**Hand-over after customer visit: pan-tilt camera mount**

The customer sells kits to robotics classes and small labs. They need a powered two-axis pan-tilt camera mount, aimed from a browser over Wi-Fi. It stands on a desk, on a tripod or on their rovers. They expect to take 2,000 a year.

**What it must do**
- Pan ±180°; tilt from 45° down to 90° up; 240°/s on both axes.
- Push with up to 2.94 N m on either axis, and survive being blocked at that torque.
- Carry a 0.2 kg accessory on the head, reckoned at the lens. Accessories come on a rail with two M3 screws 40 mm apart.
- Light the scene from beside the lens, and show its network address without a monitor.
- Take a 30 N sideways knock on the head when bolted to a rover.

**What it must fit**
- Computer: Raspberry Pi 4, 85 x 56 mm, M2.5 holes at 58 x 49 mm. Rovers use the same hole pattern.
- Camera: 25 x 24 mm board, M2 holes at 21 x 13 mm, 15-way ribbon 16 mm wide. Its lens sees 160° and must not see the mount.
- Tripods: 1/4-20 stud to ISO 1222.
- Supply: 12 V, 60 W desk adapter with a 5.5 x 2.1 mm plug, or the rover's 12 V battery.

**Limits**
- The part that stands still fits within 110 x 95 mm, cables apart.
- No more than 230 mm high in any pose.
- Under 500 g with the computer, without the adapter.
- Dry indoor rooms.

**Money**
- Build cost up to 120 EUR without the computer.
- Tooling under 5,000 EUR in all, because the customer expects to change the shape after the first season.

Processes and suppliers are open.

---

## What the loads come to

The accessory weighs on the tilt axis with 0.2 kg × 9.81 × 65 mm = 0.13 N m. The head, at roughly 0.1 kg and 25 mm, adds 0.02, so holding takes 0.15 N m. The 2.94 N m push and the 30 N knock are much larger and size the structure. The speed of 240°/s is 40 rpm.

## Fitting it into 110 x 95 mm

A 42 mm pan bearing beside the computer just fits, with 56 + 42 = 98 mm by 85 mm. But the pan axis then lies 21 mm from one edge, and an accessory 65 mm out hangs 44 mm beyond the base. With the axis in the middle it hangs 23 mm beyond, so everything stacks on the pan axis: base plate, computer, driver board, deck, pan servo, bearing, yoke and head.

The deck's top is at 43.5 mm. The pan servo hangs under its plate, output up, and reaches 34.2 mm down, so the pillars are 35 mm. The bearing carries the yoke at 91 mm, and the tilt axis lies at 134.5 mm. The hood's far corner swings 73 mm round it, which makes 207.5 mm at most.

## Drives and supports

| Choice | Taken | Loses, and why |
|---|---|---|
| Drive | 12 V bus servo, 55 g, 2.94 N m, 345:1 gears, encoder on the output | 28 mm stepper: about 0.1 N m, so it needs 30:1 gearing. At about 140 g each before gearboxes, two add 170 g and break the 500 g limit |
| Pan support | Thrust ball bearing 51105, 11 mm high | Two radial bearings 33 mm apart, for the same lever as the ball circle, take 40 mm: 236 mm high |
| Tilt support | Yoke with two arms | One 20 x 2 mm arm: 30 N × (42 + 73) mm / 13.3 mm³ = 259 MPa, past yield |
| Pan wiring | Free loops | A slip ring adds cost and breaks the camera link, for travel that ends at ±180° |

Each joint is the servo's own output. With two arms, the second one takes up the tipping moment. The idler disc slides on its boss, so a knock to the left leaves the sideways force to one arm: 30 N × 42 mm / 13.3 mm³ = 95 MPa in the yoke's 2 mm sheet. At the lens it also twists the yoke, an estimated 71 MPa more: 166 MPa, against about 190 MPa yield.

## Keeping the pan bearing loaded

A thrust bearing only pushes. Three disc springs under the pan servo's centre screw pull the yoke down. The screw is run down flat and let off one turn, which leaves an estimated 58 N. All balls stay loaded up to 58 N × 16.75 mm / 2 = 0.49 N m, more than three times the payload's moment.

The splined disc floats 0.4 mm above its seat, so scatter in servo, plate and bearing doesn't lift the yoke off the balls. The yoke's flat floor ends 15.65 mm beside the axis, inside the balls' 16.75 mm, and bears on only part of the bearing's upper ring. A thin film of adhesive, which cures under the preload, keeps that ring from creeping round under the yoke. A retainer in the 25 mm bore joins disc to yoke. The next smaller bearing has a 20 mm bore, which leaves only 0.4 mm of wall round the 19.2 mm disc.

## Clearances at the ends of tilt

At 45° down the lens passes 6 mm above the servo plate, and the ribbon 3 mm above the pillar screws and about 1 mm ahead of the yoke's floor. The tilt servo's plug then lies 6 mm ahead of the axis and 13 mm below it, where its wires would meet a straight arm. The arms are therefore notched in front and cranked rearward. At 90° up the hood's slanted rear edge clears the arms by 2 mm. A finger caught there, about 20 mm from the axis, takes 2.94 N m / 20 mm = 147 N from a sheet edge. So the controller limits aiming to a low torque, to be set before release by tests on a dummy finger and still enough for 240°/s, and gives the full push only while a separate command is held by someone who sees that no hand is near.

The roof ends 0.5 mm ahead of the lens and 27.5 mm above its axis. Seen from the front glass that is 89° off axis, outside the 80° half angle. Tilted more than about 12° down, though, the lens sees the base below it at some pan angles.

## Made pieces at 2,000 a year

A die-cast yoke or a moulded head would use up the 5,000 EUR for tooling and freeze the shape. Laser cutting and bending need no dedicated dies, so five of the six large pieces share one 1.5 mm sheet, and the yoke takes 2 mm.

| Piece | Material | Process | What it asks of the shape |
|---|---|---|---|
| Base plate, deck, servo plate | 5052-H32 | laser, anodise | flat outlines; few drilled holes |
| Yoke, camera carrier, hood | 5052-H32 | laser, press brake, anodise | 1.5 mm inside radius, 3 mm in the yoke's thicker sheet; forks 0.3 mm wider than what enters |
| Pillar (4) | 6061-T6 | sawn, turned, tapped | round bar |
| Retainer | 6061-T6 | turned, drilled, anodise | steps about one axis |
| Tripod nut | 11SMnPb30 | turned, knurled, blackened | one chucking |
| Foot (4) | silicone | compression moulded | button that strips from the mould |
| Driver board | FR4 | etched, placed, soldered | four layers |

Servos, bearing, standoffs, camera, lamp, display and connectors are bought.

## Sharing 60 watts

Two stalled servos draw 5.4 A, the computer's converter 1.9 A and the lamp 0.125 A: 7.4 A against the adapter's 5 A. On the adapter the controller limits the servos to 2.9 A together. One may still stall at its full 2.7 A. The driver board's power socket and its fuse are rated 8 A, and the jack 10 A, for the rover's battery. Each servo has its own 3 A fuse and lead, because its connector carries 3 A.

## Leads that turn with the head

The tilt lead, lamp lead and ribbon hang in loops behind the head. One cable tie through the deck grips the tilt and lamp leads, so no pull reaches their plugs on the driver board. The lamp lead has 250 mm between lamp and tie; the furthest pose takes an estimated 224 mm. The ribbon's loop stands out about 120 mm behind the pan axis.

## Building and opening it

1. Base plate, computer and driver board are stacked on standoffs.
2. Deck, pan drive, yoke and head are built apart as a tower. The preload is set through the retainer before the head goes in.
3. The tower is held beside the stack while the bus, display and lamp plugs go in, then lowered and held by four screws. The power plug and the antenna go on last.

For service, the same four screws free the tower, which stays on its leads until they are unplugged. The hood comes off forward after four screws.

## Check against the brief

| Target | Verdict |
|---|---|
| Pan ±180°, tilt −45 to +90° | Met by clearance; path and life of the leads, the adapter's among them, to be tested |
| 240°/s | Servo rating; to be tested with payload at the low aiming torque |
| 2.94 N m, also blocked | Servo gives it. By estimate the yoke's bend edges would just reach yield in 1.5 mm sheet with pan blocked, so the yoke has a 2 mm sheet of its own: 190 MPa × (1.5 / 2)² = 107 MPa. But the head blocked on one side at the lens also pushes the arms sideways with 2.94 N m / 65 mm = 45 N, which adds 45 N × 42 mm / 13.3 mm³ = 142 MPa. Missed at 249 MPa: the yoke needs thicker sheet (2.5 mm gives 159 MPa), then a test blocked that way |
| 0.2 kg accessory | Met: 0.15 N m against 0.98 rated |
| Rail, M3 at 40 mm | Met: a hole, and a keyhole slot whose narrow part holds the second screw at 40 mm |
| Light, address, Wi-Fi | Parts in place: lamp 16 mm above the lens, display and antenna on the deck; the controller's software isn't in the model yet |
| 30 N knock on a rover | To be tested: the yoke's flat floor ends 15.65 mm beside the axis, so 30 N × 116 mm / 15.65 mm puts about 220 N on the servo's shaft, whose axial limit the maker must give first |
| Computer, camera, tripod, plug | Met: holes at 58 x 49 mm, as on the rovers, and at 21 x 13 mm; 1/4-20 nut with 6.5 mm free for the stud; 5.5 x 2.1 mm jack |
| Lens doesn't see the mount | Missed: from about 12° down the base comes into the picture, and with the head turned to the rear the ribbon's loop can too. The roof's edge, 89° off axis at the front glass, is to be tested. At 45° down the view reaches 35° back under the mount, so the customer is to be asked: may the browser mask what the lens sees of it? |
| 12 V, 60 W | With the torque limits 2.9 + 1.9 + 0.125 = 4.9 A of 5 A, too close to call before the draw is measured; both axes can't stall together on the adapter. The customer is to be asked for the battery's highest voltage, which the 12 V servos get unregulated |
| 110 x 95 mm | Met: 99.4 x 85 mm |
| 230 mm high | Met: 207.5 mm |
| Under 500 g | Met by estimate: 445 g; to be weighed |
| Dry rooms | Met; nothing is sealed |
| 120 EUR, 5,000 EUR tooling | Not costed; prices for all parts and the feet's mould are needed before release. Sheet work, a catalogue bearing and joints without added gears serve it |

Still open:
- On a tripod, the 1.5 mm base plate begins to yield at an estimated 20 N on the hood. A blocked pan pushes with 45 N at the lens, so a thicker plate has to be worked out.
- There is no brake, so the head may sink when power is cut. Does the customer allow that?
- There are no hard stops; the controller alone keeps the range. Stops that save the leads if it fails must be designed.
- The lamp lead passes a tumbled hole without a grommet, and the deck must be lifted to unplug it. The hole needs a split grommet.

design.py (build123d, millimetres) builds the pieces and their assembly, and ends with product, the parts list, where each made piece names the folder of its shop programs. Its other words: bodies: what moves as one, the first standing still; joins: how the copies of a body hold; joints: a tree, each at 0 in the pose drawn; cables: drawn only; order: each copy with the way it comes from, and how far; show: about six seconds of the product at work; in_place: wound, tied or threaded where it sits; carries: the load of its use; yearly: how many are made in a year; spec: the ratings, loads, sizes and flows of such a product; drives: what moves each axis; tools: tool points with their payload. Part 1 of 2:

FILE: design.py
"""Two-axis pan-tilt camera module: two bus servos, a thrust bearing, folded aluminium brackets and a stack of two boards."""
import math

from build123d import *


# ---------------------------------------------------------------- sheet and holes
SHEET = 1.5
BEND_R = 1.5
BEND_OUT = BEND_R + SHEET
K_FACTOR = 0.38
M2, M25, M3 = 2, 2.5, 3
CLEAR_M2, CLEAR_M25, CLEAR_M3 = 2.2, 2.7, 3.4
SINK_M2, SINK_M25, TAP_DRILL_M3 = 4.4, 4.7, 2.5  # the heads' cones, run out to their top faces; M2 as in ISO 15065
SINK_BORE, SINK_UNDER = 2.5, 0.1  # the hole under such an M2 head, and how far the largest head lies below the bearing's seat
FORK_PLAY = 0.3  # each folded fork is this much wider than what slides into it
CLINCH_HOLE = 4.2  # for a self-clinching nut M2.5


def corners(x, y):
    return [(sx * x, sy * y) for sx, sy in ((1, 1), (-1, 1), (-1, -1), (1, -1))]


# ---------------------------------------------------------------- the stack, from the table upward
STACK_X, STACK_Y = 29, 24.5  # Raspberry Pi mounting holes, 58 x 49
STACK = corners(STACK_X, STACK_Y)
FOOT_H, SPACER_H, COMPUTER_T, STANDOFF_H, BOARD_T, POST_H, PILLAR_H, BEARING_H = 2.5, 5, 1.4, 16, 1.6, 14, 35, 11
BASE_Z = FOOT_H
COMPUTER_Z = BASE_Z + SHEET + SPACER_H
COMPUTER_TOP = COMPUTER_Z + COMPUTER_T
BOARD_Z = COMPUTER_TOP + STANDOFF_H
BOARD_TOP = BOARD_Z + BOARD_T
DECK_Z = BOARD_TOP + POST_H
DECK_TOP = DECK_Z + SHEET
PLATE_Z = DECK_TOP + PILLAR_H
PLATE_TOP = PLATE_Z + SHEET
YOKE_Z = PLATE_TOP + BEARING_H
TILT_H = 43.5  # tilt axis above the yoke's underside
TILT_Z = YOKE_Z + TILT_H
DIP = 1
STANDOFF_AF, STUD_L = 4.6, 5

# ---------------------------------------------------------------- base plate and feet
FEET = corners(37, 38)
FOOT_D, FOOT_NECK, FOOT_BUTTON, FOOT_BUTTON_H = 7.5, 3.1, 4, 0.9
FOOT_HOLE = 3.2
BASE_QUARTER = [(0, 20.5), (13.5, 20.5), (13.5, 18, 0.8), (16.5, 18, 0.8), (16.5, 20.5), (26.5, 20.5, 0.8), (26.5, 37, 2), (32, 42.5, 3), (41.7, 42.5, 4.5),
                (41.7, 32, 3), (44.4, 29, 3), (44.4, 24, 0.5), (41, 24, 1.2), (41, 21.4, 1.2), (44.4, 21.4, 0.5), (44.4, 17, 3), (40, 12.6, 3), (27.5, 12.6, 1.2),
                (27.5, 10, 1.2), (32.5, 10, 1.2), (32.5, 1.5, 1.2), (28, 1.5, 1.4), (28, 0)]
TRIPOD_X, TRIPOD_HOLE = -13, 9
TRIPOD_THREAD, TRIPOD_PITCH = 6.35, 1.27  # 1/4-20 UNC for a tripod's stud to ISO 1222, whose platform bears on the plate between the base screws
TRIPOD_HEAD_D, TRIPOD_HEAD_H, TRIPOD_EDGE = 14, 2.5, 0.3  # half the gap under the computer stays free
TRIPOD_SHANK_D, TRIPOD_SHANK_L = TRIPOD_HOLE + 0.08, SHEET - 0.1  # over the knurl, which bites into the reamed hole
BASE_SLOTS, BASE_SLOT = corners(5, 15.5), (5, 2.7)  # for other carriers

# ---------------------------------------------------------------- deck and its fittings
PILLARS = corners(17, 17)
PILLAR_D, PILLAR_EDGE, PILLAR_THREAD, PILLAR_BORE = 5, 0.2, 6, 8  # depths
DECK_HALF = [(28, 0), (28, 1.5, 1.2), (30, 1.5, 0.5), (32.2, 4, 1.5), (32.2, 27.7, 3.1), (25.8, 27.7, 3.1), (25.8, 19.3, 0.8), (21, 19.3, 2), (19, 20.6, 2), (15, 20.6, 2),
             (13, 19.3, 2), (4.5, 19.3, 2), (1.7, 16.5, 1.5), (1.7, 12.7, 1.6), (-1.7, 12.7, 1.6), (-1.7, 16.5, 1.5), (-4.5, 19.3, 2), (-13, 19.3, 2), (-15, 20.6, 2),
             (-19, 20.6, 2), (-21, 19.3, 2), (-25.8, 19.3, 0.8), (-25.8, 27.7, 3), (-35.5, 27.7, 2), (-38.3, 30, 2), (-45, 30, 2), (-50.6, 24.5, 2), (-50.6, 0)]
DECK_WINDOW_X, DECK_WINDOW = 8.5, (23, 21.6)  # lets the bus leads out of the pan servo
TIE_AT, TIE_SPAN, TIE_W, TIE_T = (-7, 9.5), 5, 2.5, 1  # one cable tie grips the tilt lead on the deck and the lamp lead under it
BUS_WIRE, LAMP_SHEATH = 1.3, 3
ANTENNA_AT, PANEL_HOLE = (-28, -10), 6.5  # SMA bulkhead hole
LEAD_HOLE_AT, LEAD_HOLE = (-28, 10), 7.5  # passes the lamp's plug
JACK_AT, JACK_HOLE = (-41.8, 23.5), 8.2
JACK_THREAD, JACK_LUG_Y, JACK_LUG_END = 8, 2.6, 12
SMA_THREAD, SMA_PITCH, SMA_L, SMA_TAIL = 6.35, 0.706, 10.5, 5  # SMA, 1/4-36
ANTENNA_Z = DECK_TOP + 5.5
DISPLAY_AT, DISPLAY_GLASS, DISPLAY_BOARD, DISPLAY_T = (-42, -5), (11.5, 30), (14, 43), 1.2
DISPLAY_HOLES = [(0, s * 19.2) for s in (1, -1)]
DISPLAY_SCREWS = [(DISPLAY_AT[0] + x, DISPLAY_AT[1] + y) for x, y in DISPLAY_HOLES]
DISPLAY_PLUG_Y = 11

# ---------------------------------------------------------------- ST3215 bus servo: x along the case, z along the output
SERVO_REAR, SERVO_FRONT, SERVO_W = -10.1, 35.1, 24.7
SERVO_LOW, SERVO_FACE = 14.5, 16  # half heights: under the discs, and over the mounting faces
SERVO_SEAMS = (8.8, -3.9)
SERVO_HOLE_Y, SERVO_NEAR, SERVO_FAR_TOP, SERVO_FAR_BACK = 10.25, 8.3, 29, 32.75
SERVO_PILOT = 1.6
CASE_SCREWS = [(x, s * y, z) for x, y, z in ((-7.1, 9.4, 13), (SERVO_FAR_BACK, SERVO_HOLE_Y, 12)) for s in (1, -1)]
LABEL_PAD_END, LABEL_PAD_W = 34, 14
MOTOR_PAD_X, MOTOR_PAD = 23.5, (12.4, 18.2)
BUS_X, BUS_Y, BUS_DEPTH = 14, 4.95, 6
SPLINE_D, SPLINE_ROOT, SPLINE_TEETH, SPLINE_TOP = 5.9, 5.4, 25, 17.5
SHAFT_D, SHAFT_FOOT, HUB_Z = 8, 7, 15
IDLER_BOSS = 6
DISC_D, DISC_T, DISC_HUB = 19.2, 2.5, 8.6
DISC_FACE = SERVO_FACE + DISC_T
DISC_CIRCLE = 14  # four M3
DISC_HOLES = corners(*[DISC_CIRCLE / 2 * math.cos(math.radians(45))] * 2)
PAN_SERVO_Z = PLATE_Z - SERVO_FACE

# ---------------------------------------------------------------- servo plate, thrust bearing 51105, retainer
PLATE_HALF = [(37.3, 0), (37.3, 1.4, 1.3), (42, 1.4, 0.5), (42, 10, 0.8), (37.3, 10, 1.2), (37.3, 12.6, 1.2), (39.4, 12.6, 0.5), (39.4, 14, 0.5), (32.8, 20.6, 3),
              (-20.7, 20.6, 3.5), (-20.7, 12.6, 0.4), (-18.8, 12.6, 1.2), (-18.8, 10, 1.2), (-20.7, 10, 0.4), (-20.7, 0)]
PLATE_SPARE = [(31.3, 17), (31.3, -17)]
WINDOW_END, WINDOW_W, WINDOW_D = 35.6, LABEL_PAD_W + 0.6, DISC_D + 1  # its round end under the bearing
BEARING_D, BEARING_BORE, HOUSING_BORE, RACE_T = 42, 25, 26, 3
BALL_D, BALLS, BALL_CIRCLE = 5.6, 17, 33.5
# The yoke lies on the bearing, and the pan disc floats on its spline; disc springs under the centre screw pull both down on the balls.
DISC_FLOAT = 0.4  # takes up the scatter of servo, plate, bearing and retainer
CUP_D, CUP_BORE, CUP_T, CUP_FREE, CUPS = 8, 3.2, 0.3, 0.55, 3  # disc springs, stacked in series
CUP_H = CUP_T + 0.5 / CUPS  # screwed flat, then let off by one turn: 58 N
RETAINER_Z = PAN_SERVO_Z + DISC_FACE + DISC_FLOAT
RETAINER_D, RETAINER_H = BEARING_BORE - 0.06, YOKE_Z - RETAINER_Z
RETAINER_SKIRT, RETAINER_SEAT = 0.7, DISC_D + 0.1
RETAINER_PILOT, RETAINER_PILOT_H = 6.7, 1.3
RETAINER_POCKET, RETAINER_POCKET_H = CUP_D + 0.5, 5.5
RETAINER_EDGE, RETAINER_LEAD = 0.3, 0.5
SPRING_WASHER_T = 1

# ---------------------------------------------------------------- yoke: z from its underside
YOKE_SHEET, YOKE_BEND_R = 2, 3  # thicker than the other pieces, for a blocked pan servo
YOKE_BEND_OUT = YOKE_BEND_R + YOKE_SHEET
YOKE_IN = DISC_FACE + FORK_PLAY / 2
YOKE_FLAT = YOKE_IN - YOKE_BEND_R
YOKE_NECK = 10
YOKE_CENTRE = 7  # takes the retainer's pilot
YOKE_QUARTER = [(0, YOKE_FLAT), (YOKE_NECK, YOKE_FLAT), (17.6, 9.3, 3), (17.6, 1.5, 0.5), (13.3, 1.5, 1.4), (13.3, 0)]
ARM_HALF, ARM_CRANK = 10.5, -21
ARM_OUTLINE = [(YOKE_NECK, YOKE_BEND_OUT), (ARM_HALF, 6, 1), (ARM_HALF, 15.4, 3), (-1.2, 27.1, 3), (ARM_HALF, TILT_H - 4.7, 3), (ARM_HALF, TILT_H + 4.2, 3),
               (4.2, TILT_H + ARM_HALF, 3), (-4.2, TILT_H + ARM_HALF, 3), (ARM_CRANK, 38, 3), (ARM_CRANK, 17.5, 3), (-ARM_HALF, 8, 3), (-ARM_HALF, 6, 1), (-YOKE_NECK, YOKE_BEND_OUT)]
ARM_EYE, ARM_SLOT = 11, 3.2

# ---------------------------------------------------------------- head: origin on the tilt axis, x forward
CARRIER_X = 47.5  # front face
CARRIER_IN = SERVO_FACE + FORK_PLAY / 2
CARRIER_FLAT = CARRIER_IN - BEND_R
CARRIER_LOW, CARRIER_HIGH = -13.6, 21.8  # the flanges' top edge under the hood
CARRIER_FACE = [(0, CARRIER_LOW + 0.6), (10, CARRIER_LOW + 0.6), (11, CARRIER_LOW), (CARRIER_FLAT, CARRIER_LOW), (CARRIER_FLAT, 22.5, 1), (9, 28, 2), (0, 28)]
CARRIER_EDGE = {1: 8.3, -1: 9.5}  # half the gap round the servo's pads, left and right
HOOD_SCREWS = [(15.5, 17), (35.5, 17)]
LENS_Z, LAMP_Z = 2.5, 18.5
CAMERA_HOLES = [(y, LENS_Z + z) for y, z in corners(10.5, 6.5)]
NUT_M2_H, CAMERA_T = 1.6, 1
CAMERA_X = CARRIER_X + NUT_M2_H + CAMERA_T  # front of the camera's board
CAMERA_W, CAMERA_H, CAMERA_TOP = 25, 24, 8.5
LENS_L, LENS_DOME = 13.8, 1.4
RIBBON_SOCKET_DROP = 12.3  # below the lens
RIBBON_MOUTH, RIBBON_STIFF = 3.2, 4  # the socket's mouth from its middle, and how far the ribbon's stiffened end stands out of it
LAMP_THREAD, LAMP_HOLE, LAMP_L, LAMP_TAIL = 10, 10.2, 6.5, 7.5

HOOD_HALF = CARRIER_IN + 2 * SHEET + FORK_PLAY / 2
HOOD_ROOF, HOOD_KNEE, HOOD_BEND = 31.5, 23.3, 45
HOOD_SETBACK = BEND_OUT * math.tan(math.radians(HOOD_BEND / 2))
HOOD_ALLOWANCE = math.radians(HOOD_BEND) * (BEND_R + K_FACTOR * SHEET)
ROOF_FLAT = HOOD_HALF - (HOOD_ROOF - HOOD_KNEE) - HOOD_SETBACK
SLOPE_L = (HOOD_ROOF - HOOD_KNEE) / math.sin(math.radians(HOOD_BEND)) - 2 * HOOD_SETBACK
SIDE_TOP = HOOD_KNEE - HOOD_SETBACK
HOOD_TIP, HOOD_BROW, HOOD_CHEEK, HOOD_REAR, HOOD_TAIL, HOOD_LOW = 65.8, 62, 57.8, -10, -14.2, -13.8
SIDE_REAR = -3.8
SLOPE_REAR = SIDE_REAR - HOOD_ALLOWANCE
ROOF_HALF = [(HOOD_TIP, 0), (HOOD_TIP, ROOF_FLAT), (HOOD_REAR, ROOF_FLAT), (HOOD_TAIL, 5.8, 1), (HOOD_TAIL, 0)]
ROOF_HOLE_X, ROOF_KEY_X, ROOF_KEY_D, ROOF_SLOT_END, ROOF_HOLE = 41, -3, 6.6, 2.2, 3.4  # for the accessory rail
SLOPE_OUTLINE = [(HOOD_REAR, 0), (HOOD_TIP, 0), (HOOD_TIP, 3, 1.5), (HOOD_BROW, 6.8, 1.5), (HOOD_BROW, SLOPE_L), (SLOPE_REAR, SLOPE_L),
                 (HOOD_REAR, SLOPE_L + HOOD_REAR - SLOPE_REAR, 1.5)]
SIDE_OUTLINE = [(SIDE_REAR, SIDE_TOP), (6.3, 12, 0.3), (7.3, 12.8, 1.5), (9.3, 12.8, 1.5), (10.5, 11.8, 0.6), (12.2, 13.4, 1.5), (18.8, 13.4, 1), (20, 14.3, 1), (33, 14.3, 2),
                (35.4, 12, 2), (35.4, -9.5, 2), (39.7, HOOD_LOW, 2), (48.2, HOOD_LOW, 2), (HOOD_CHEEK, -4.2, 2), (HOOD_CHEEK, 15.2, 2), (HOOD_BROW, 19.4, 2), (HOOD_BROW, SIDE_TOP)]
VENT_OUTLINE = [(39.2, 10.6, 0.4), (45.4, 4.4, 0.5), (45.4, -10.4, 0.6), (41.5, -10.4, 1), (39.2, -8.1, 1)]
LOUVRE_TIP, LOUVRE_PITCH, LOUVRE_W, LOUVRES = (41.4, 5.7), 3.5, 1.1, 4

# ---------------------------------------------------------------- computer: Raspberry Pi 4 Model B, 85 x 56
PI_FRONT, PI_L, PI_W = 32.5, 85, 56
PI_PORTS_X = -55
PI_USB_Y, PI_NET_Y = (19, 1), -17.75
PI_POWER_X, PI_HDMI_X, PI_AUDIO_X = 21.3, (6.5, -7), -21.5
PI_CAMERA_AT, PI_DISPLAY_AT = (-14, 16.5), (28.5, 0)
PI_PROCESSOR_AT, PI_MEMORY_AT, PI_RADIO_AT, PI_CARD_AT = (3.2, -4.5), (-12.5, -4.5), (20.5, -14), (25, 0)
PI_SMALL_PARTS = [(-29.5, -2, 8, 8, 0.9), (-29.5, -12.5, 6, 6, 0.9), (22, 17.5, 5, 5, 0.9), (16, 18.5, 3.2, 3.2, 2), (16, 14, 3.2, 3.2, 2), (22, 12.5, 2.5, 2, 1.2),
                  (27, 19.5, 2, 1.2, 1.2), (27, 17, 2, 1.2, 1.2), (27, 14.5, 2, 1.2, 1.2), (13, 23.5, 2, 1.2, 1.2), (-0.3, 23.5, 1.6, 0.8, 0.8)]  # x, y, length, width, height
PI_PORT_LEGS = [(x, y + s * 6.6) for y in PI_USB_Y for x in (-44.5, -40) for s in (1, -1)] + [(-42, PI_NET_Y + s * 7.8) for s in (1, -1)]
FLEX_SOCKET_H, RIBBON_W = 5.5, 16
HEADER_PITCH, HEADER_WAYS, HEADER_PIN, HEADER_BASE = 2.54, 20, 0.64, 2.5  # 40-pin GPIO header
HEADER_Y, SPARE_HEADER_Y = -STACK_Y, -34.2
HEADER_L, HEADER_W = HEADER_WAYS * HEADER_PITCH, 2 * HEADER_PITCH

# ---------------------------------------------------------------- driver board and its sockets: (x, y, turn)
BOARD_HALF = [(0, 28), (32.5, 28, 3), (32.5, -28, 3), (28, -28, 1), (26, -30, 1), (26, -37.2, 1.5), (0, -37.2)]
PH_PITCH, PH_W, PH_H = 2, 5, 6.6
POWER_PITCH, POWER_L, POWER_W, POWER_H = 2.5, 8.5, 5.9, 3.5  # Nano-Fit, lying flat
POWER_TAIL_X, POWER_PEG_X, POWER_PEG, POWER_WELL, POWER_DEPTH, POWER_PLUG_L = -6.15, 1.03, 1.7, 2.2, 6.4, 6.5  # tails and pegs as in the catalogue
BUS_PITCH, BUS_L, BUS_W = 2.5, 9.9, 4.8
SOCKET_FLOOR, PLUG_PROUD, POST = 1.5, 2, 0.6
POWER_AT = (-28, 17.1, 180)
SWITCH_AT, SWITCH_PITCH, SWITCH_HOLE, SWITCH_TRAVEL = (-19, 24, 0), 4.7, 1.6, 2.2
MOTOR_AT = [(26.9, 15.3, 90), (26.9, 4.6, 90)]
ENCODER_AT = [(5.7, 20.3, 180), (5.7, 11.3, 180)]
I2C_AT = (-0.5, -13, 0)
BUS_AT = [(-7.5, 22.4, 90), (-16.9, 9.6, 0)]  # for pan, and for tilt
RADIO_AT, RADIO_PLUG = (22, -11.55, -90), (28.7, -17.5)
BULK_AT = (20.5, 23.7, 0)


# ================================================================ sketches
def outline(points):
    """A face through corners (u, v), or (u, v, radius) where they are rounded."""
    with BuildSketch() as face:
        Polygon(*[p[:2] for p in points], align=None)
        for u, v, radius in (p for p in points if len(p) > 2):
            fillet(face.vertices().sort_by_distance((u, v, 0))[0], radius)
    return face.sketch


def mirrored(half, su, sv):
    """A run of corners that ends on a line of symmetry, and its image on the way back."""
    return half[:-1] + [(su * p[0], sv * p[1], *p[2:]) for p in half[-2::-1]]


def both_halves(half, su=1, sv=-1):
    return outline(mirrored(half, su, sv)[1:-1])


def four_quarters(quarter):
    return both_halves(mirrored(quarter, 1, -1), -1, 1)


def bend_section(centre, start, angle, inside=BEND_R, outside=BEND_OUT):
    """The sheet's section through a bend."""
    with BuildSketch() as section:
        with BuildLine():
            inner = CenterArc(centre, inside, start, angle)
            outer = CenterArc(centre, outside, start, angle)
            Line(inner @ 0, outer @ 0)
            Line(inner @ 1, outer @ 1)
        make_face()
    return section.sketch


def base_plate_face():
    with BuildSketch() as face:
        add(four_quarters(BASE_QUARTER))
        with Locations(*STACK):
            Circle(CLEAR_M25 / 2, mode=Mode.SUBTRACT)
        with Locations(*FEET):
            Circle(FOOT_HOLE / 2, mode=Mode.SUBTRACT)
        with Locations(*BASE_SLOTS):
            SlotOverall(*BASE_SLOT, mode=Mode.SUBTRACT)
    return face.sketch


def deck_face():
    with BuildSketch() as face:
        add(both_halves(DECK_HALF))
        for places, d in ((STACK, CLEAR_M25), (PILLARS, CLEAR_M3), ([ANTENNA_AT], PANEL_HOLE), ([LEAD_HOLE_AT], LEAD_HOLE), ([JACK_AT], JACK_HOLE), (DISPLAY_SCREWS, CLEAR_M2)):
            with Locations(*places):
                Circle(d / 2, mode=Mode.SUBTRACT)
        with Locations(DISPLAY_AT):
            RectangleRounded(DISPLAY_GLASS[0] + 0.8, DISPLAY_GLASS[1] + 0.8, 0.6, mode=Mode.SUBTRACT)
        with Locations((DECK_WINDOW_X, 0)):
            RectangleRounded(*DECK_WINDOW, 4, mode=Mode.SUBTRACT)
        with Locations(TIE_AT):
            with GridLocations(0, TIE_SPAN + SHEET, 1, 2):
                SlotCenterToCenter(TIE_W, SHEET, mode=Mode.SUBTRACT)
    return face.sketch


def servo_plate_face():
    with BuildSketch() as face:
        add(both_halves(PLATE_HALF))
        Circle(WINDOW_D / 2, mode=Mode.SUBTRACT)
        with Locations((WINDOW_END / 2, 0)):
            RectangleRounded(WINDOW_END, WINDOW_W, 0.8, mode=Mode.SUBTRACT)
        with Locations(*PILLARS, *PLATE_SPARE):
            Circle(CLEAR_M3 / 2, mode=Mode.SUBTRACT)
        with Locations(*servo_holes(SERVO_FAR_TOP, SERVO_FAR_BACK)):
            Circle(CLEAR_M2 / 2, mode=Mode.SUBTRACT)
    return face.sketch


def servo_holes(*along):
    return [(x, s * SERVO_HOLE_Y) for x in along for s in (1, -1)]


def yoke_floor_face():
    with BuildSketch() as face:
        add(four_quarters(YOKE_QUARTER))
        Circle(YOKE_CENTRE / 2, mode=Mode.SUBTRACT)
        with Locations(*DISC_HOLES):
            Circle(CLEAR_M3 / 2, mode=Mode.SUBTRACT)
    return face.sketch


def yoke_arm_face():
    with BuildSketch() as face:
        add(outline(ARM_OUTLINE))
        with Locations((0, TILT_H)):
            Circle(ARM_EYE / 2, mode=Mode.SUBTRACT)
            for turn in (45, -45):
                SlotCenterToCenter(DISC_CIRCLE, ARM_SLOT, rotation=turn, mode=Mode.SUBTRACT)
    return face.sketch


def carrier_front_face():
    with BuildSketch() as face:
        add(both_halves(CARRIER_FACE, -1, 1))
        with Locations((0, LAMP_Z)):
            Circle(LAMP_HOLE / 2, mode=Mode.SUBTRACT)
        with Locations(*CAMERA_HOLES):
            Circle(CLEAR_M2 / 2, mode=Mode.SUBTRACT)
    return face.sketch


def carrier_side_face(side):
    """A flange that lies on the servo's mounting face, notched round its pads, disc and sockets."""
    root, edge, slot = CARRIER_X - BEND_OUT, CARRIER_EDGE[side], WINDOW_W / 2
    with BuildSketch() as face:
        add(outline([(root, CARRIER_HIGH), (12, CARRIER_HIGH, 2), (5.9, 13, 1.5), (5.9, 8.3, 1.8), (10.6, 8.3, 1.8), (10.6, 11.8, 1), (17.4, 11.8, 1), (17.4, edge, 1),
                     (30.3, edge, 0.4), (30.3, slot, 0.5), (WINDOW_END, slot, 0.6), (WINDOW_END, -slot, 0.6), (30.3, -slot, 0.5), (30.3, -edge, 0.4), (26.3, -edge, 1),
                     (26.3, CARRIER_LOW, 1.5), (36, CARRIER_LOW, 1), (38, -11.8, 0.8), (40, CARRIER_LOW, 1), (root, CARRIER_LOW)]))
        with Locations((SERVO_NEAR, SERVO_HOLE_Y), *servo_holes(SERVO_FAR_TOP, SERVO_FAR_BACK)):
            Circle(CLEAR_M2 / 2, mode=Mode.SUBTRACT)
    return face.sketch


def hood_roof_face():
    with BuildSketch() as face:
        add(both_halves(ROOF_HALF))
        with Locations((ROOF_HOLE_X, 0)):
            Circle(ROOF_HOLE / 2, mode=Mode.SUBTRACT)
        with Locations((ROOF_KEY_X, 0)):
            Circle(ROOF_KEY_D / 2, mode=Mode.SUBTRACT)
        with Locations(((ROOF_KEY_X + ROOF_SLOT_END) / 2, 0)):
            SlotCenterToCenter(ROOF_SLOT_END - ROOF_KEY_X, ROOF_HOLE, mode=Mode.SUBTRACT)
    return face.sketch


def hood_side_face():
    with BuildSketch() as vent:
        add(outline(VENT_OUTLINE))
        for k in range(LOUVRES):
            x, z = LOUVRE_TIP[0], LOUVRE_TIP[1] - k * LOUVRE_PITCH
            with Locations((x + 3, z - 3)):
                SlotCenterToCenter(6 * math.sqrt(2), LOUVRE_W, rotation=-45, mode=Mode.SUBTRACT)
    with BuildSketch() as face:
        add(outline(SIDE_OUTLINE))
        add(vent.sketch, mode=Mode.SUBTRACT)
    return face.sketch


def spline_face():
    """The servo's 25-tooth output spline."""
    step = 180 / SPLINE_TEETH
    return outline([tuple(Vector((SPLINE_ROOT if k % 2 else SPLINE_D) / 2, 0).rotate(Axis.Z, k * step))[:2] for k in range(2 * SPLINE_TEETH)])


def row(ways, pitch):
    return [((k - (ways - 1) / 2) * pitch, 0) for k in range(ways)]


def header_pins():
    return [(x, s * HEADER_PITCH / 2) for x, _ in row(HEADER_WAYS, HEADER_PITCH) for s in (1, -1)]


def power_row(x):
    return [(x, y) for y, _ in row(2, POWER_PITCH)]


def on_board(at, points):
    """Where a part's own points lie on the driver board."""
    return [tuple(Vector(*at[:2]) + Vector(*p).rotate(Axis.Z, at[2]))[:2] for p in points]


UP = (Align.CENTER, Align.CENTER, Align.MIN)
DOWN = (Align.CENTER, Align.CENTER, Align.MAX)


# ================================================================ made pieces
def make_base_plate():
    with BuildPart() as plate:
        extrude(base_plate_face(), SHEET)
        with Locations((TRIPOD_X, 0)):
            Hole(TRIPOD_HOLE / 2)
    return plate.part


def make_tripod_nut():
    """Pressed into the base plate from above, so that the tripod's stud pulls its head on the plate; z = 0 is the plate's top."""
    with BuildPart() as nut:
        Cylinder(TRIPOD_HEAD_D / 2, TRIPOD_HEAD_H, align=UP)
        Cylinder(TRIPOD_SHANK_D / 2, TRIPOD_SHANK_L, align=DOWN)
        levels = nut.edges().filter_by(GeomType.CIRCLE).group_by(Axis.Z)
        chamfer(levels[0] + levels[-1], TRIPOD_EDGE)
        Hole(TRIPOD_THREAD / 2)
    return nut.part


def make_foot():
    """A pad under the base plate, with a button that is pushed through it; z = 0 is the plate's underside."""
    with BuildPart() as foot:
        with BuildSketch(Plane.XZ):
            add(outline([(0, -FOOT_H), (FOOT_D / 2 - 0.1, -FOOT_H, 0.5), (FOOT_D / 2, 0), (FOOT_NECK / 2, 0), (FOOT_NECK / 2, SHEET), (FOOT_BUTTON / 2, SHEET),
                         (FOOT_BUTTON / 2, SHEET + FOOT_BUTTON_H, 0.6), (0, SHEET + FOOT_BUTTON_H)]))
        revolve(axis=Axis.Z)
    return foot.part


def make_driver_board():
    with BuildPart() as board:
        with BuildSketch():
            add(both_halves(BOARD_HALF, -1, 1))
            with Locations(*STACK):
                Circle(CLEAR_M25 / 2, mode=Mode.SUBTRACT)
            with Locations(*on_board((0, HEADER_Y, 0), header_pins()), *on_board((0, SPARE_HEADER_Y, 0), header_pins()), *on_board(POWER_AT, power_row(POWER_TAIL_X)),
                           *[p for at in BUS_AT for p in on_board(at, row(3, BUS_PITCH))]):
                Circle(0.5, mode=Mode.SUBTRACT)
            with Locations(*on_board(SWITCH_AT, row(3, SWITCH_PITCH))):
                Circle(SWITCH_HOLE / 2, mode=Mode.SUBTRACT)
            with Locations(*on_board(POWER_AT, power_row(POWER_PEG_X))):
                Circle(POWER_PEG / 2, mode=Mode.SUBTRACT)
        extrude(amount=BOARD_T)
    return board.part


def make_deck():
    with BuildPart() as deck:
        extrude(deck_face(), SHEET)
    return deck.part


def make_pillar():
    with BuildPart() as pillar:
        Cylinder(PILLAR_D / 2, PILLAR_H, align=UP)
        chamfer(pillar.edges().filter_by(GeomType.CIRCLE), PILLAR_EDGE)
        for end in (Plane.XY.offset(PILLAR_H), Plane(origin=(0, 0, 0), z_dir=(0, 0, -1))):
            with Locations(end):
                Cylinder(M3 / 2, PILLAR_THREAD, align=DOWN, mode=Mode.SUBTRACT)
                Cylinder(TAP_DRILL_M3 / 2, PILLAR_BORE, align=DOWN, mode=Mode.SUBTRACT)
    return pillar.part


def make_servo_plate():
    with BuildPart() as plate:
        extrude(servo_plate_face(), SHEET)
        with Locations(*[(x, y, SHEET) for x, y in servo_holes(SERVO_NEAR)]):
            CounterSinkHole(SINK_BORE / 2, SINK_M2 / 2 + SINK_UNDER, counter_sink_angle=90)  # under the bearing
    return plate.part


def make_retainer():
    """Sits on the pan disc, centres the bearing and the yoke; a key reaches the centre screw through its middle; z = 0 is the disc's face."""
    with BuildPart() as retainer:
        with Locations((0, 0, -RETAINER_SKIRT)):
            Cylinder(RETAINER_D / 2, RETAINER_SKIRT + RETAINER_H, align=UP)
        chamfer(retainer.edges().sort_by(Axis.Z)[-1], RETAINER_LEAD)
        Cylinder(RETAINER_SEAT / 2, RETAINER_SKIRT, align=DOWN, mode=Mode.SUBTRACT)
        Cylinder(RETAINER_POCKET / 2, RETAINER_POCKET_H, align=UP, mode=Mode.SUBTRACT)
        with Locations((0, 0, RETAINER_H)):
            Cylinder(RETAINER_PILOT / 2, RETAINER_PILOT_H, align=UP)
        levels = retainer.edges().filter_by(GeomType.CIRCLE).group_by(Axis.Z)
        chamfer(levels[0] + levels[-1], RETAINER_EDGE)
        with Locations((0, 0), *DISC_HOLES):
            Hole(CLEAR_M3 / 2)
    return retainer.part


def make_yoke():
    with BuildPart() as yoke:
        extrude(Plane.XZ.offset(-YOKE_IN - YOKE_SHEET) * yoke_arm_face(), YOKE_SHEET, dir=(0, -1, 0))
        extrude(Plane.YZ * bend_section((YOKE_FLAT, YOKE_BEND_OUT), -90, 90, YOKE_BEND_R, YOKE_BEND_OUT), YOKE_NECK, both=True)
        mirror(about=Plane.XZ)
        extrude(yoke_floor_face(), YOKE_SHEET)
    return yoke.part


def make_camera_carrier():
    with BuildPart() as carrier:
        extrude(Plane.YZ.offset(CARRIER_X - SHEET) * carrier_front_face(), SHEET, dir=(1, 0, 0))
        for side in (1, -1):
            extrude(Plane.XY.offset(CARRIER_LOW) * bend_section((CARRIER_X - BEND_OUT, side * CARRIER_FLAT), 0, side * 90), CARRIER_HIGH - CARRIER_LOW, dir=(0, 0, 1))
            extrude(Plane.XZ.offset(-side * CARRIER_IN) * carrier_side_face(side), SHEET, dir=(0, side, 0))
        with Locations(Plane.XZ):
            with Locations(*HOOD_SCREWS):
                Hole(CLINCH_HOLE / 2)
    return carrier.part


def make_hood():
    knee, eave = Vector(0, HOOD_HALF - BEND_OUT, SIDE_TOP), Vector(0, ROOF_FLAT, HOOD_ROOF - BEND_OUT)
    outward = lambda angle: Vector(0, 1, 0).rotate(Axis.X, angle)
    slope = Plane(eave + outward(HOOD_BEND) * BEND_OUT, x_dir=(1, 0, 0), z_dir=outward(HOOD_BEND))
    with BuildPart() as hood:
        extrude(Plane.YZ.offset(HOOD_REAR) * bend_section((knee.Y, knee.Z), 0, HOOD_BEND), HOOD_BROW - HOOD_REAR, dir=(1, 0, 0))
        for part in (0, 0.5, 1):  # the slanted rear edge runs on through the bend
            with BuildSketch(Plane(knee, x_dir=(1, 0, 0), z_dir=outward(90 + part * HOOD_BEND))):
                with Locations((SIDE_REAR - part * HOOD_ALLOWANCE, BEND_R + SHEET / 2)):
                    Rectangle(10, 2 * SHEET, align=(Align.MAX, Align.CENTER))
        loft(mode=Mode.SUBTRACT)
        extrude(Plane.XZ.offset(-HOOD_HALF) * hood_side_face(), SHEET, dir=(0, -1, 0))
        extrude(slope * outline(SLOPE_OUTLINE), SHEET, dir=-outward(HOOD_BEND))
        extrude(Plane.YZ.offset(HOOD_REAR) * bend_section((eave.Y, eave.Z), HOOD_BEND, HOOD_BEND), HOOD_TIP - HOOD_REAR, dir=(1, 0, 0))
        with Locations(*[Location((x, HOOD_HALF, z), (-90, 0, 0)) for x, z in HOOD_SCREWS]):
            CounterSinkHole(CLEAR_M25 / 2, SINK_M25 / 2, counter_sink_angle=90)
        mirror(about=Plane.XZ)
        extrude(Plane.XY.offset(HOOD_ROOF - SHEET) * hood_roof_face(), SHEET, dir=(0, 0, 1))
    return hood.part


# ================================================================ bought: screws, nuts, standoffs
def cross_recess(width, top):
    with BuildPart() as recess:
        with BuildSketch(Plane.XY.offset(top)):
            Rectangle(width, width / 4)
            Rectangle(width / 4, width)
        extrude(amount=-width / 2)
        with Locations((0, 0, top)):
            Cone(width / 6, width / 2, width / 2, align=DOWN, mode=Mode.INTERSECT)
    return recess.part


def make_socket_screw(length):
    with BuildPart() as screw:
        Cylinder(5.5 / 2, M3, align=UP)
        Cylinder(M3 / 2, length, align=DOWN)
        chamfer([screw.edges().sort_by(Axis.Z)[k] for k in (0, -1)], 0.3)
        with BuildSketch(Plane.XY.offset(M3)):
            RegularPolygon(2.5 / 2, 6, major_radius=False)
        extrude(amount=-1.7, mode=Mode.SUBTRACT)
    return screw.part


def make_pan_screw(d, length, head_d, head_h):
    with BuildPart() as screw:
        Cylinder(head_d / 2, head_h, align=UP)
        fillet(screw.edges().sort_by(Axis.Z)[-1], 0.55 * head_h)
        Cylinder(d / 2, length, align=DOWN)
        chamfer(screw.edges().sort_by(Axis.Z)[0], 0.12 * d)
        add(cross_recess(min(0.6 * head_d, 2.4), head_h), mode=Mode.SUBTRACT)
    return screw.part


def make_sunk_screw(d, length, cone_d, head_d):
    with BuildPart() as screw:
        Cone(d / 2, cone_d / 2, (cone_d - d) / 2, align=DOWN)
        Cylinder(head_d / 2, length, align=DOWN, mode=Mode.INTERSECT)
        Cylinder(d / 2, length, align=DOWN)
        chamfer(screw.edges().sort_by(Axis.Z)[0], 0.12 * d)
        add(cross_recess(0.6 * head_d, 0), mode=Mode.SUBTRACT)
    return screw.part


def make_nut(d, across, height):
    with BuildPart() as nut:
        with BuildSketch():
            RegularPolygon(across / 2, 6, major_radius=False)
            Circle(d / 2, mode=Mode.SUBTRACT)
        extrude(amount=height)
        with BuildSketch(Plane.XZ):
            add(outline([(0, 0), (across / 2, 0), (0.6 * across, 0.05 * across), (0.6 * across, height - 0.05 * across), (across / 2, height), (0, height)]))
        revolve(axis=Axis.Z, mode=Mode.INTERSECT)
    return nut.part


def make_clinch_nut():
    with BuildPart() as nut:
        Cylinder(6.3 / 2, 1.5, align=UP)
        Cylinder(CLINCH_HOLE / 2, 0.9, align=DOWN)
        Hole(M25 / 2)
    return nut.part


def make_washer(bore, d, height):
    with BuildPart() as washer:
        Cylinder(d / 2, height, align=UP)
        Hole(bore / 2)
    return washer.part


def make_spring_washer():
    with BuildPart() as washer:
        add(make_washer(3.1, 5.6, SPRING_WASHER_T))
        Box(4, 0.3, 4, rotation=(30, 0, 0), align=(Align.MIN, Align.CENTER, Align.CENTER), mode=Mode.SUBTRACT)
    return washer.part


def make_disc_spring():
    """As fitted, its bore upward; z = 0 is its middle."""
    with BuildPart() as spring:
        with BuildSketch(Plane.XZ):
            add(outline([(CUP_D / 2, -CUP_H / 2), (CUP_D / 2, CUP_T - CUP_H / 2), (CUP_BORE / 2, CUP_H / 2), (CUP_BORE / 2, CUP_H / 2 - CUP_T)]))
        revolve(axis=Axis.Z)
    return spring.part


def make_cable_tie():
    """Drawn tight round the deck's web and the two leads, with its head below; z = 0 is the deck's underside."""
    with BuildPart() as tie:
        with BuildSketch(Plane.YZ) as loop:
            with Locations((0, -LAMP_SHEATH - TIE_T)):
                RectangleRounded(TIE_SPAN + 2 * TIE_T, LAMP_SHEATH + SHEET + BUS_WIRE + 2 * TIE_T, 1 + TIE_T, align=(Align.CENTER, Align.MIN))
        extrude(amount=TIE_W / 2, both=True)
        with Locations((0, -TIE_SPAN / 2, -0.5)):
            Box(4.5, 4, 3.5, align=(Align.CENTER, Align.MAX, Align.MAX))
        with BuildSketch(Plane.YZ):
            add(loop.sketch_local)
            offset(amount=-TIE_T)
        extrude(amount=TIE_W, both=True, mode=Mode.SUBTRACT)
    return tie.part


def make_standoff(length, bore, stud):
    """Tapped at the foot; at the top a stud, or a second thread."""
    with BuildPart() as standoff:
        with BuildSketch():
            RegularPolygon(STANDOFF_AF / 2, 6, major_radius=False)
        extrude(amount=length)
        Cylinder(M25 / 2, bore, align=UP, mode=Mode.SUBTRACT)
        with Locations((0, 0, length)):
            if stud:
                Cylinder(M25 / 2, STUD_L, align=UP)
                chamfer(standoff.edges().sort_by(Axis.Z)[-1], 0.3)
            else:
                Cylinder(M25 / 2, bore, align=DOWN, mode=Mode.SUBTRACT)
    return standoff.part


# ================================================================ bought: servo and thrust bearing
def make_servo_case():
    middle, length = (SERVO_REAR + SERVO_FRONT) / 2, SERVO_FRONT - SERVO_REAR
    with BuildPart() as case:
        with BuildSketch(Plane.XZ):
            add(both_halves([(SERVO_REAR, 0), (SERVO_REAR, SERVO_LOW), (4.8, SERVO_LOW), (5.8, SERVO_FACE), (SERVO_FRONT, SERVO_FACE, 0.8), (SERVO_FRONT, 0)]))
        extrude(amount=SERVO_W / 2, both=True)
        with BuildSketch():
            with Locations((middle, 0)):
                RectangleRounded(length, SERVO_W, 2.2)
        extrude(amount=SERVO_FACE, both=True, mode=Mode.INTERSECT)
        for z in SERVO_SEAMS:  # between the three shells
            with BuildSketch(Plane.XY.offset(z)):
                with Locations((middle, 0)):
                    Rectangle(length + 1, SERVO_W + 1)
                    RectangleRounded(length - 0.3, SERVO_W - 0.3, 2.05, mode=Mode.SUBTRACT)
            extrude(amount=0.1, both=True, mode=Mode.SUBTRACT)
        # output side: the pad over the gears, with the label's recess
        with Locations((0, 0, SERVO_FACE)):
            Box(LABEL_PAD_END, LABEL_PAD_W, 1.2, align=(Align.MIN, Align.CENTER, Align.MIN))
        with BuildSketch(Plane.XY.offset(SERVO_FACE + 1.2)):
            with Locations((22.5, 0)):
                RectangleRounded(16, 11, 0.8)
        extrude(amount=-0.2, mode=Mode.SUBTRACT)
        # idler side: the pad over the motor, and the room for the bus sockets
        with Locations((MOTOR_PAD_X, 0, -SERVO_FACE)):
            Box(*MOTOR_PAD, 1.5, align=DOWN)
        with Locations((MOTOR_PAD_X + 1, 0, -SERVO_FACE - 1.5)):
            Box(6, 12, 0.3, align=UP, mode=Mode.SUBTRACT)
            Cylinder(1.1, 0.7, align=UP, mode=Mode.SUBTRACT)
        with Locations((BUS_X, 0, -SERVO_FACE)):
            Box(BUS_W, 2 * BUS_L, BUS_DEPTH, align=UP, mode=Mode.SUBTRACT)
        # room for the discs, the output's bore and the idler's boss
        for s, align in ((1, UP), (-1, DOWN)):
            with Locations((0, 0, s * SERVO_LOW)):
                Cylinder(DISC_D / 2 + 0.7, 4, align=align, mode=Mode.SUBTRACT)
        with Locations((0, 0, SHAFT_FOOT)):
            Cylinder(SHAFT_D / 2 + 0.03, SERVO_LOW, align=UP, mode=Mode.SUBTRACT)
        with Locations((0, 0, -SERVO_LOW)):
            Cylinder(IDLER_BOSS / 2, 3.7, align=DOWN)
            Cylinder(1.2, 4, align=DOWN, mode=Mode.SUBTRACT)
        chamfer(case.edges().filter_by(GeomType.CIRCLE).group_by(Axis.Z)[0].sort_by(SortBy.RADIUS)[-1], 0.3)
        # pilot holes of the mounting screws, and seats of the case screws
        with Locations(*[(x, y, SERVO_FACE) for x, y in servo_holes(SERVO_NEAR, SERVO_FAR_TOP)]):
            Cylinder(SERVO_PILOT / 2, 6.5, align=DOWN, mode=Mode.SUBTRACT)
        with Locations(*[(x, y, -SERVO_FACE) for x, y in servo_holes(SERVO_NEAR, SERVO_FAR_BACK)]):
            Cylinder(SERVO_PILOT / 2, 6, align=UP, mode=Mode.SUBTRACT)
        with Locations(*CASE_SCREWS):
            Cylinder(1.55, 5, align=UP, mode=Mode.SUBTRACT)
            add(make_pan_screw(1.7, 2, 2.8, 1.2))
    return case.part


def make_servo_output():
    with BuildPart() as output:
        with Locations((0, 0, SHAFT_FOOT)):
            Cylinder(SHAFT_D / 2, HUB_Z - SHAFT_FOOT, align=UP)
        extrude(Plane.XY.offset(HUB_Z) * spline_face(), SPLINE_TOP - HUB_Z)
        with Locations((0, 0, SPLINE_TOP)):
            Cylinder(M3 / 2, 6.5, align=DOWN, mode=Mode.SUBTRACT)
    return output.part


def make_drive_disc():
    with BuildPart() as disc:
        with Locations((0, 0, SERVO_FACE)):
            Cylinder(DISC_D / 2, DISC_T, align=UP)
            chamfer(disc.edges().filter_by(GeomType.CIRCLE), 0.3)
            Cylinder(DISC_HUB / 2, SERVO_FACE - HUB_Z, align=DOWN)
        extrude(Plane.XY.offset(HUB_Z) * spline_face(), SPLINE_TOP - HUB_Z, mode=Mode.SUBTRACT)
        Hole(1.6)
        with Locations(*DISC_HOLES):
            Hole(M3 / 2)
    return disc.part


def make_idler_disc():
    with BuildPart() as disc:
        with Locations((0, 0, -SERVO_FACE)):
            Cylinder(DISC_D / 2, DISC_T, align=DOWN)
            chamfer(disc.edges().filter_by(GeomType.CIRCLE), 0.3)
            Cylinder(DISC_HUB / 2, SERVO_FACE - SERVO_LOW - 0.1, align=UP)
        Hole(IDLER_BOSS / 2 + 0.04)
        with Locations(*DISC_HOLES):
            Hole(M3 / 2)
    return disc.part


def race_section(bore):
    return outline([(bore / 2, 0, 0.4), (BEARING_D / 2, 0, 0.5), (BEARING_D / 2, RACE_T, 0.2), (bore / 2, RACE_T, 0.2)])


def make_housing_washer():
    with BuildPart() as washer:
        with BuildSketch(Plane.XZ):
            add(race_section(HOUSING_BORE))
            with Locations((BALL_CIRCLE / 2, BEARING_H / 2 + 0.1)):
                Circle(BALL_D / 2 + 0.1, mode=Mode.SUBTRACT)
        revolve(axis=Axis.Z)
    return washer.part

def make_shaft_washer():
    """The bearing's turning part; z = 0 is the middle of the balls."""
    with BuildPart() as turning:
        with BuildSketch(Plane.XZ):
            add(outline([(13.3, -1.5, 0.6), (20.2, -1.5, 1.2), (20.2, 1.9, 0.3), (13.3, 1.9, 0.3)]))
        revolve(axis=Axis.Z)
        with Locations((0, 0, 3.7)):  # the rim is pressed in between the balls
            with PolarLocations(BALL_CIRCLE / 2 + 3.5, BALLS, start_angle=180 / BALLS):
                Sphere(2.9, mode=Mode.SUBTRACT)
        with PolarLocations(BALL_CIRCLE / 2, BALLS):
            Sphere(BALL_D / 2)
        with BuildSketch(Plane.XZ):
            with Locations(Location((0, BEARING_H / 2), (180, 0, 0))):
                add(race_section(BEARING_BORE))
        revolve(axis=Axis.Z)
    return turning.part


# ================================================================ bought: camera and lamp, z forward
def make_camera_board():
    with BuildPart() as board:
        with BuildSketch(Plane.XY.offset(-CAMERA_T)):
            with Locations((0, CAMERA_TOP - CAMERA_H / 2)):
                RectangleRounded(CAMERA_W, CAMERA_H, 0.5)
            with Locations(*[(y, z - LENS_Z) for y, z in CAMERA_HOLES]):
                Circle(CLEAR_M2 / 2, mode=Mode.SUBTRACT)
        extrude(amount=CAMERA_T)
        with Locations((-6, 7.5), (-4, 7.5), (5, 7.5), (-8.3, 3.6), (-7.4, -6.5), (7.4, -7)):
            Box(1.3, 0.8, 0.6, align=UP)
        with Locations((8.2, 3.9)):  # the oscillator
            Box(1.8, 2.6, 0.8, align=UP)
    return board.part


def make_camera_lens():
    """An M12 lens in its holder."""
    with BuildPart() as lens:
        with BuildSketch():
            RectangleRounded(13, 13, 1)
        extrude(amount=3.5)
        with BuildSketch():
            SlotOverall(22.6, 4.6)
            with GridLocations(18, 0, 2, 1):
                Circle(0.7, mode=Mode.SUBTRACT)
        extrude(amount=2.8)
        with BuildSketch(Plane.XZ):
            add(outline([(0, 3.5), (6.5, 3.5), (6.5, 6.2), (5.7, 6.2), (5.7, 9.4), (6.3, 9.4), (6.3, 10.2), (7, 10.2), (7, LENS_L, 0.4), (0, LENS_L)]))
        revolve(axis=Axis.Z)
    return lens.part


def make_dome(d, height):
    with BuildPart() as dome:
        with BuildSketch(Plane.XZ):
            with BuildLine():
                Polyline((0, height), (0, 0), (d / 2, 0))
                TangentArc((0, height), (d / 2, 0), tangent=(1, 0))
            make_face()
        revolve(axis=Axis.Z)
    return dome.part


def make_camera_socket():
    """The ribbon's socket lies flat on the board, its mouth toward -y."""
    with BuildPart() as socket:
        Box(21, 4.4, 2.5, align=UP)
        with Locations((9.8, 0, 2.5), (-9.8, 0, 2.5)):  # where the latch's arms catch
            Box(1.4, 1.8, 0.6, mode=Mode.SUBTRACT)
        with Locations((0, 2.9)):
            with GridLocations(1, 0, 15, 1):
                Box(0.4, 1.4, 0.6, align=UP)
        with Locations((0, -2, 0.8)):
            Box(RIBBON_W + 0.3, 4, 1, mode=Mode.SUBTRACT)
    return socket.part


def make_camera_latch():
    """The bar at the socket's mouth; its tongue wedges the ribbon's end."""
    with BuildPart() as latch:
        with Locations((0, -RIBBON_MOUTH)):
            Box(22, 1, 2.2, align=(Align.CENTER, Align.MIN, Align.MIN))
            with Locations((0, 0, 0.3)):
                Box(RIBBON_W + 0.34, RIBBON_MOUTH, 1, align=(Align.CENTER, Align.MIN, Align.MIN))
            with Locations((0, 0, 0.9)):
                Box(RIBBON_W, RIBBON_MOUTH - 0.4, 0.3, align=(Align.CENTER, Align.MIN, Align.MIN), mode=Mode.SUBTRACT)
    return latch.part


def make_ribbon_end():
    with BuildPart() as end:
        with Locations((0, -RIBBON_MOUTH - RIBBON_STIFF, 0.9)):
            Box(RIBBON_W, RIBBON_STIFF + RIBBON_MOUTH - 0.4, 0.33, align=(Align.CENTER, Align.MIN, Align.MIN))
    return end.part


def make_lamp():
    with BuildPart() as lamp:
        with BuildSketch(Plane.XZ):
            add(outline([(0, 0), (8.2, 0), (8.2, 1.3, 0.5), (6.5, 1.3), (6.5, LAMP_L, 0.4), (5.2, LAMP_L), (5.2, LAMP_L - 0.4), (0, LAMP_L - 0.4)]))
        revolve(axis=Axis.Z)
        Cylinder(LAMP_THREAD / 2, LAMP_TAIL, align=DOWN)
        chamfer(lamp.edges().sort_by(Axis.Z)[0], 0.5)
    return lamp.part


# ================================================================ bought: fittings of the deck
def make_power_jack():
    with BuildPart() as jack:
        Cylinder(4.8, 3.2, align=UP)
        Cylinder(JACK_THREAD / 2, 7.5, align=DOWN)
        with Locations((0, 0, 3.2)):
            Cylinder(3.3, 9, align=DOWN, mode=Mode.SUBTRACT)
        with GridLocations(2 * JACK_LUG_Y, 0, 2, 1):
            with Locations((0, 0, -7.5)):
                Box(2, 2, JACK_LUG_END - 7.5, align=DOWN)
    return jack.part


def make_jack_sleeve():
    """Contacts for a 5.5 x 2.1 barrel plug."""
    with BuildPart() as sleeve:
        with BuildSketch(Plane.XZ):
            add(outline([(0, -5.8), (3.3, -5.8), (3.3, 3.2), (4.4, 3.2), (4.4, 4, 0.5), (2.85, 4, 0.3), (2.85, -5.3), (1, -5.3), (1, 2, 0.8), (0, 2)]))
        revolve(axis=Axis.Z)
    return sleeve.part


def make_antenna_socket():
    with BuildPart() as socket:
        with BuildSketch():
            RegularPolygon(4, 6, major_radius=False)
        extrude(amount=-2)
        Cylinder(SMA_THREAD / 2, SMA_L, align=UP)
        chamfer(socket.edges().sort_by(Axis.Z)[-1], 0.4)
        Cylinder(1.3, SMA_TAIL, align=DOWN)
        with Locations((0, 0, SMA_L)):
            Cylinder(2.3, 2, align=DOWN, mode=Mode.SUBTRACT)
    return socket.part


def make_antenna():
    seat = DECK_Z + SMA_L - ANTENNA_Z
    with BuildPart() as antenna:
        with BuildSketch(Plane.XZ):
            add(outline([(SMA_THREAD / 2, 0), (4.45, 0, 0.3), (4.45, 3.5), (4.2, 3.5), (4.2, 3.9), (4.5, 3.9), (3.9, 26.3, 1.5), (0, 27), (0, seat), (SMA_THREAD / 2, seat)]))
        revolve(axis=Axis.Z)
    return antenna.part


def make_display_board():
    with BuildPart() as board:
        with BuildSketch():
            RectangleRounded(*DISPLAY_BOARD, 1)
            with Locations(*DISPLAY_HOLES):
                Circle(CLEAR_M2 / 2, mode=Mode.SUBTRACT)
        extrude(amount=-DISPLAY_T)
    return board.part


def make_display_glass():
    with BuildPart() as glass:
        Box(*DISPLAY_GLASS, 0.8, align=UP)
        with Locations((0, 1.7)):
            Box(DISPLAY_GLASS[0], DISPLAY_GLASS[1] - 3.4, SHEET, align=UP)
    return glass.part


# ================================================================ bought: the computer; ports face +x
def make_computer():
    with BuildPart() as computer:
        with BuildSketch():
            with Locations((PI_FRONT - PI_L / 2, 0)):
                RectangleRounded(PI_L, PI_W, 3)
            with Locations(*STACK):
                Circle(CLEAR_M25 / 2, mode=Mode.SUBTRACT)
        extrude(amount=COMPUTER_T)
    return computer.part


def make_chip(length, width, height):
    with BuildPart() as chip:
        Box(length, width, height, align=UP)
        chamfer(chip.edges().group_by(Axis.Z)[-1], 0.2)
    return chip.part


def make_small_parts():
    """The computer's USB, network and power chips, with their coils and capacitors."""
    with BuildPart() as parts:
        for x, y, *size in PI_SMALL_PARTS:
            with Locations((x, y)):
                Box(*size, align=UP)
    return parts.part


def make_solder_tails():
    """The header's pins and the ports' legs under the computer."""
    with BuildPart() as tails:
        with Locations(*[(x, HEADER_Y + y) for x, y in header_pins()], *PI_PORT_LEGS):
            Cone(0.3, 0.8, 1.4, align=DOWN)
    return tails.part


def make_usb_ports():
    with BuildPart() as ports:
        Box(17.5, 13.2, 15.6, align=(Align.MAX, Align.CENTER, Align.MIN))
        with Locations((0, 0, 0.4)):
            Box(0.4, 14.4, 15.6, align=(Align.MAX, Align.CENTER, Align.MIN))
        for z in (3.9, 12.3):
            with BuildSketch(Plane.YZ):
                with Locations((0, z)):
                    Rectangle(12.4, 5.1)
                with Locations((0, z + 1)):
                    Rectangle(11, 1.8, mode=Mode.SUBTRACT)
            extrude(amount=-9, mode=Mode.SUBTRACT)
            with BuildSketch(Plane.XZ.offset(-7)):  # the spring tongues in the sides
                add(outline([(-1.5, z - 1.8), (-1.5, z - 1.2), (-6.5, z - 0.7), (-6.5, z + 0.7), (-1.5, z + 1.2), (-1.5, z + 1.8), (-7.2, z + 1.3), (-7.2, z - 1.3)]))
            extrude(amount=1, mode=Mode.SUBTRACT)
        split(bisect_by=Plane.XZ, keep=Keep.BOTTOM)
        mirror(about=Plane.XZ)
    return ports.part


def make_network_port():
    with BuildPart() as port:
        Box(21.3, 16, 13.5, align=(Align.MAX, Align.CENTER, Align.MIN))
        with BuildSketch(Plane.YZ):
            add(both_halves([(0, 1.2), (2, 1.2), (2, 2.6), (3.2, 2.6), (3.2, 4.2), (5.9, 4.2), (5.9, 11.2), (0, 11.2)], -1, 1))
        extrude(amount=-14, mode=Mode.SUBTRACT)
        for y in (8, -8):  # the shield's lap
            with BuildSketch(Plane.XZ.offset(y)):
                add(outline([(-7.3, 13), (-10.8, 9.6), (-18, 9.6), (-20.8, 12.6), (-20.6, 12.8), (-17.9, 9.9), (-10.9, 9.9), (-7.5, 13.2)]))
            extrude(amount=0.15, both=True, mode=Mode.SUBTRACT)
    return port.part


def make_small_port(shell, length):
    """A USB-C or micro HDMI socket: a shell of this half section round a tongue."""
    with BuildPart() as port:
        extrude(Plane.YZ * both_halves(shell, -1, 1), length, dir=(-1, 0, 0))
        with BuildSketch(Plane.YZ):
            add(both_halves(shell, -1, 1))
            offset(amount=-0.3)
            with Locations((0, 1.7)):
                Rectangle(1.45 * max(p[0] for p in shell), 0.7, mode=Mode.SUBTRACT)
        extrude(amount=1.5 - length, mode=Mode.SUBTRACT)
    return port.part


def make_audio_jack():
    with BuildPart() as jack:
        with Locations((-2.5, 0)):
            Box(12.5, 7, 6, align=(Align.MAX, Align.CENTER, Align.MIN))
        with Locations(Location((0, 0, 3.05), (0, 90, 0))):
            Cylinder(2.9, 2.5, align=DOWN)
            Cylinder(1.8, 13, align=DOWN, mode=Mode.SUBTRACT)
    return jack.part


def make_flex_socket():
    with BuildPart() as socket:
        Box(2.8, 21, FLEX_SOCKET_H - 1, align=UP)
        with Locations((0, 0, 1.5)):
            Box(1.8, 18, FLEX_SOCKET_H, align=UP, mode=Mode.SUBTRACT)
        with Locations((1.9, 0)):
            with GridLocations(0, 1, 1, 15):
                Box(1, 0.4, 0.5, align=UP)
    return socket.part


def make_flex_latch():
    with BuildPart() as latch:
        Box(3, 22.4, 1, align=UP)
        Box(1.8, 18, 2.5, align=DOWN)
        Box(1, RIBBON_W + 0.3, 6, mode=Mode.SUBTRACT)
    return latch.part


def make_pin_header():
    with BuildPart() as header:
        with GridLocations(HEADER_PITCH, 0, HEADER_WAYS, 1):
            Box(HEADER_PITCH - 0.6, HEADER_W, HEADER_BASE, align=UP)
        Box(HEADER_L, HEADER_W - 0.8, HEADER_BASE, align=UP)
        with Locations(*header_pins()):
            Box(HEADER_PIN, HEADER_PIN, HEADER_BASE + 6, align=UP)
    return header.part


# ================================================================ bought: sockets and plugs; z = 0 is the board's face
def make_header_socket(height):
    with BuildPart() as socket:
        Box(HEADER_L + 0.4, HEADER_W, height, align=DOWN)
        with Locations(*[(x, y, -height) for x, y in header_pins()]):
            Box(HEADER_PIN, HEADER_PIN, 6.5, align=UP, mode=Mode.SUBTRACT)
    return socket.part


def make_header_tails():
    """The socket's forty contacts, soldered on the board's top."""
    with BuildPart() as tails:
        with Locations(*header_pins()):
            Cylinder(0.35, BOARD_T + 2.6, align=UP)
    return tails.part


def keyed_face(ways, pitch):
    """A plug's section: a rib on one side keys it."""
    with BuildSketch() as face:
        Rectangle((ways - 1) * pitch + 3.6, 3.3)
        with Locations((0, -1.65)):
            Rectangle((ways - 1) * pitch + 0.6, 1.1)
    return face.sketch


def make_socket(ways, pitch, length, width, height, tails):
    """A wire-to-board socket with tails through the board, or (tails = 0) flat on it."""
    with BuildPart() as socket:
        Box(length, width, height, align=UP)
        extrude(Plane.XY.offset(SOCKET_FLOOR) * keyed_face(ways, pitch), height, mode=Mode.SUBTRACT)
        with Locations(*row(ways, pitch)):
            Box(POST, POST, height - 1.5, align=UP)
            if tails:
                Box(POST, POST, tails, align=DOWN)
            else:
                Box(0.5, width / 2 + 2, 0.4, align=(Align.CENTER, Align.MAX, Align.MIN))
    return socket.part


def make_ph_socket(ways):
    length = (ways + 2) * PH_PITCH
    with BuildPart() as socket:
        add(make_socket(ways, PH_PITCH, length, PH_W, PH_H, 0))
        with Locations((0, 0, PH_H)):
            with GridLocations(length, 0, 2, 1):  # a slit in each end wall
                Box(PH_PITCH + 1, 0.9, 3, align=DOWN, mode=Mode.SUBTRACT)
    return socket.part


def make_servo_sockets():
    with BuildPart() as sockets:
        Box(2 * BUS_L, BUS_W, BUS_DEPTH, align=UP)
        for x in (BUS_Y, -BUS_Y):
            extrude(Pos(x, 0, SOCKET_FLOOR) * keyed_face(3, BUS_PITCH), BUS_DEPTH, mode=Mode.SUBTRACT)
            with Locations(*[(x + u, 0) for u, _ in row(3, BUS_PITCH)]):
                Box(POST, POST, BUS_DEPTH - 1.5, align=UP)
    return sockets.part
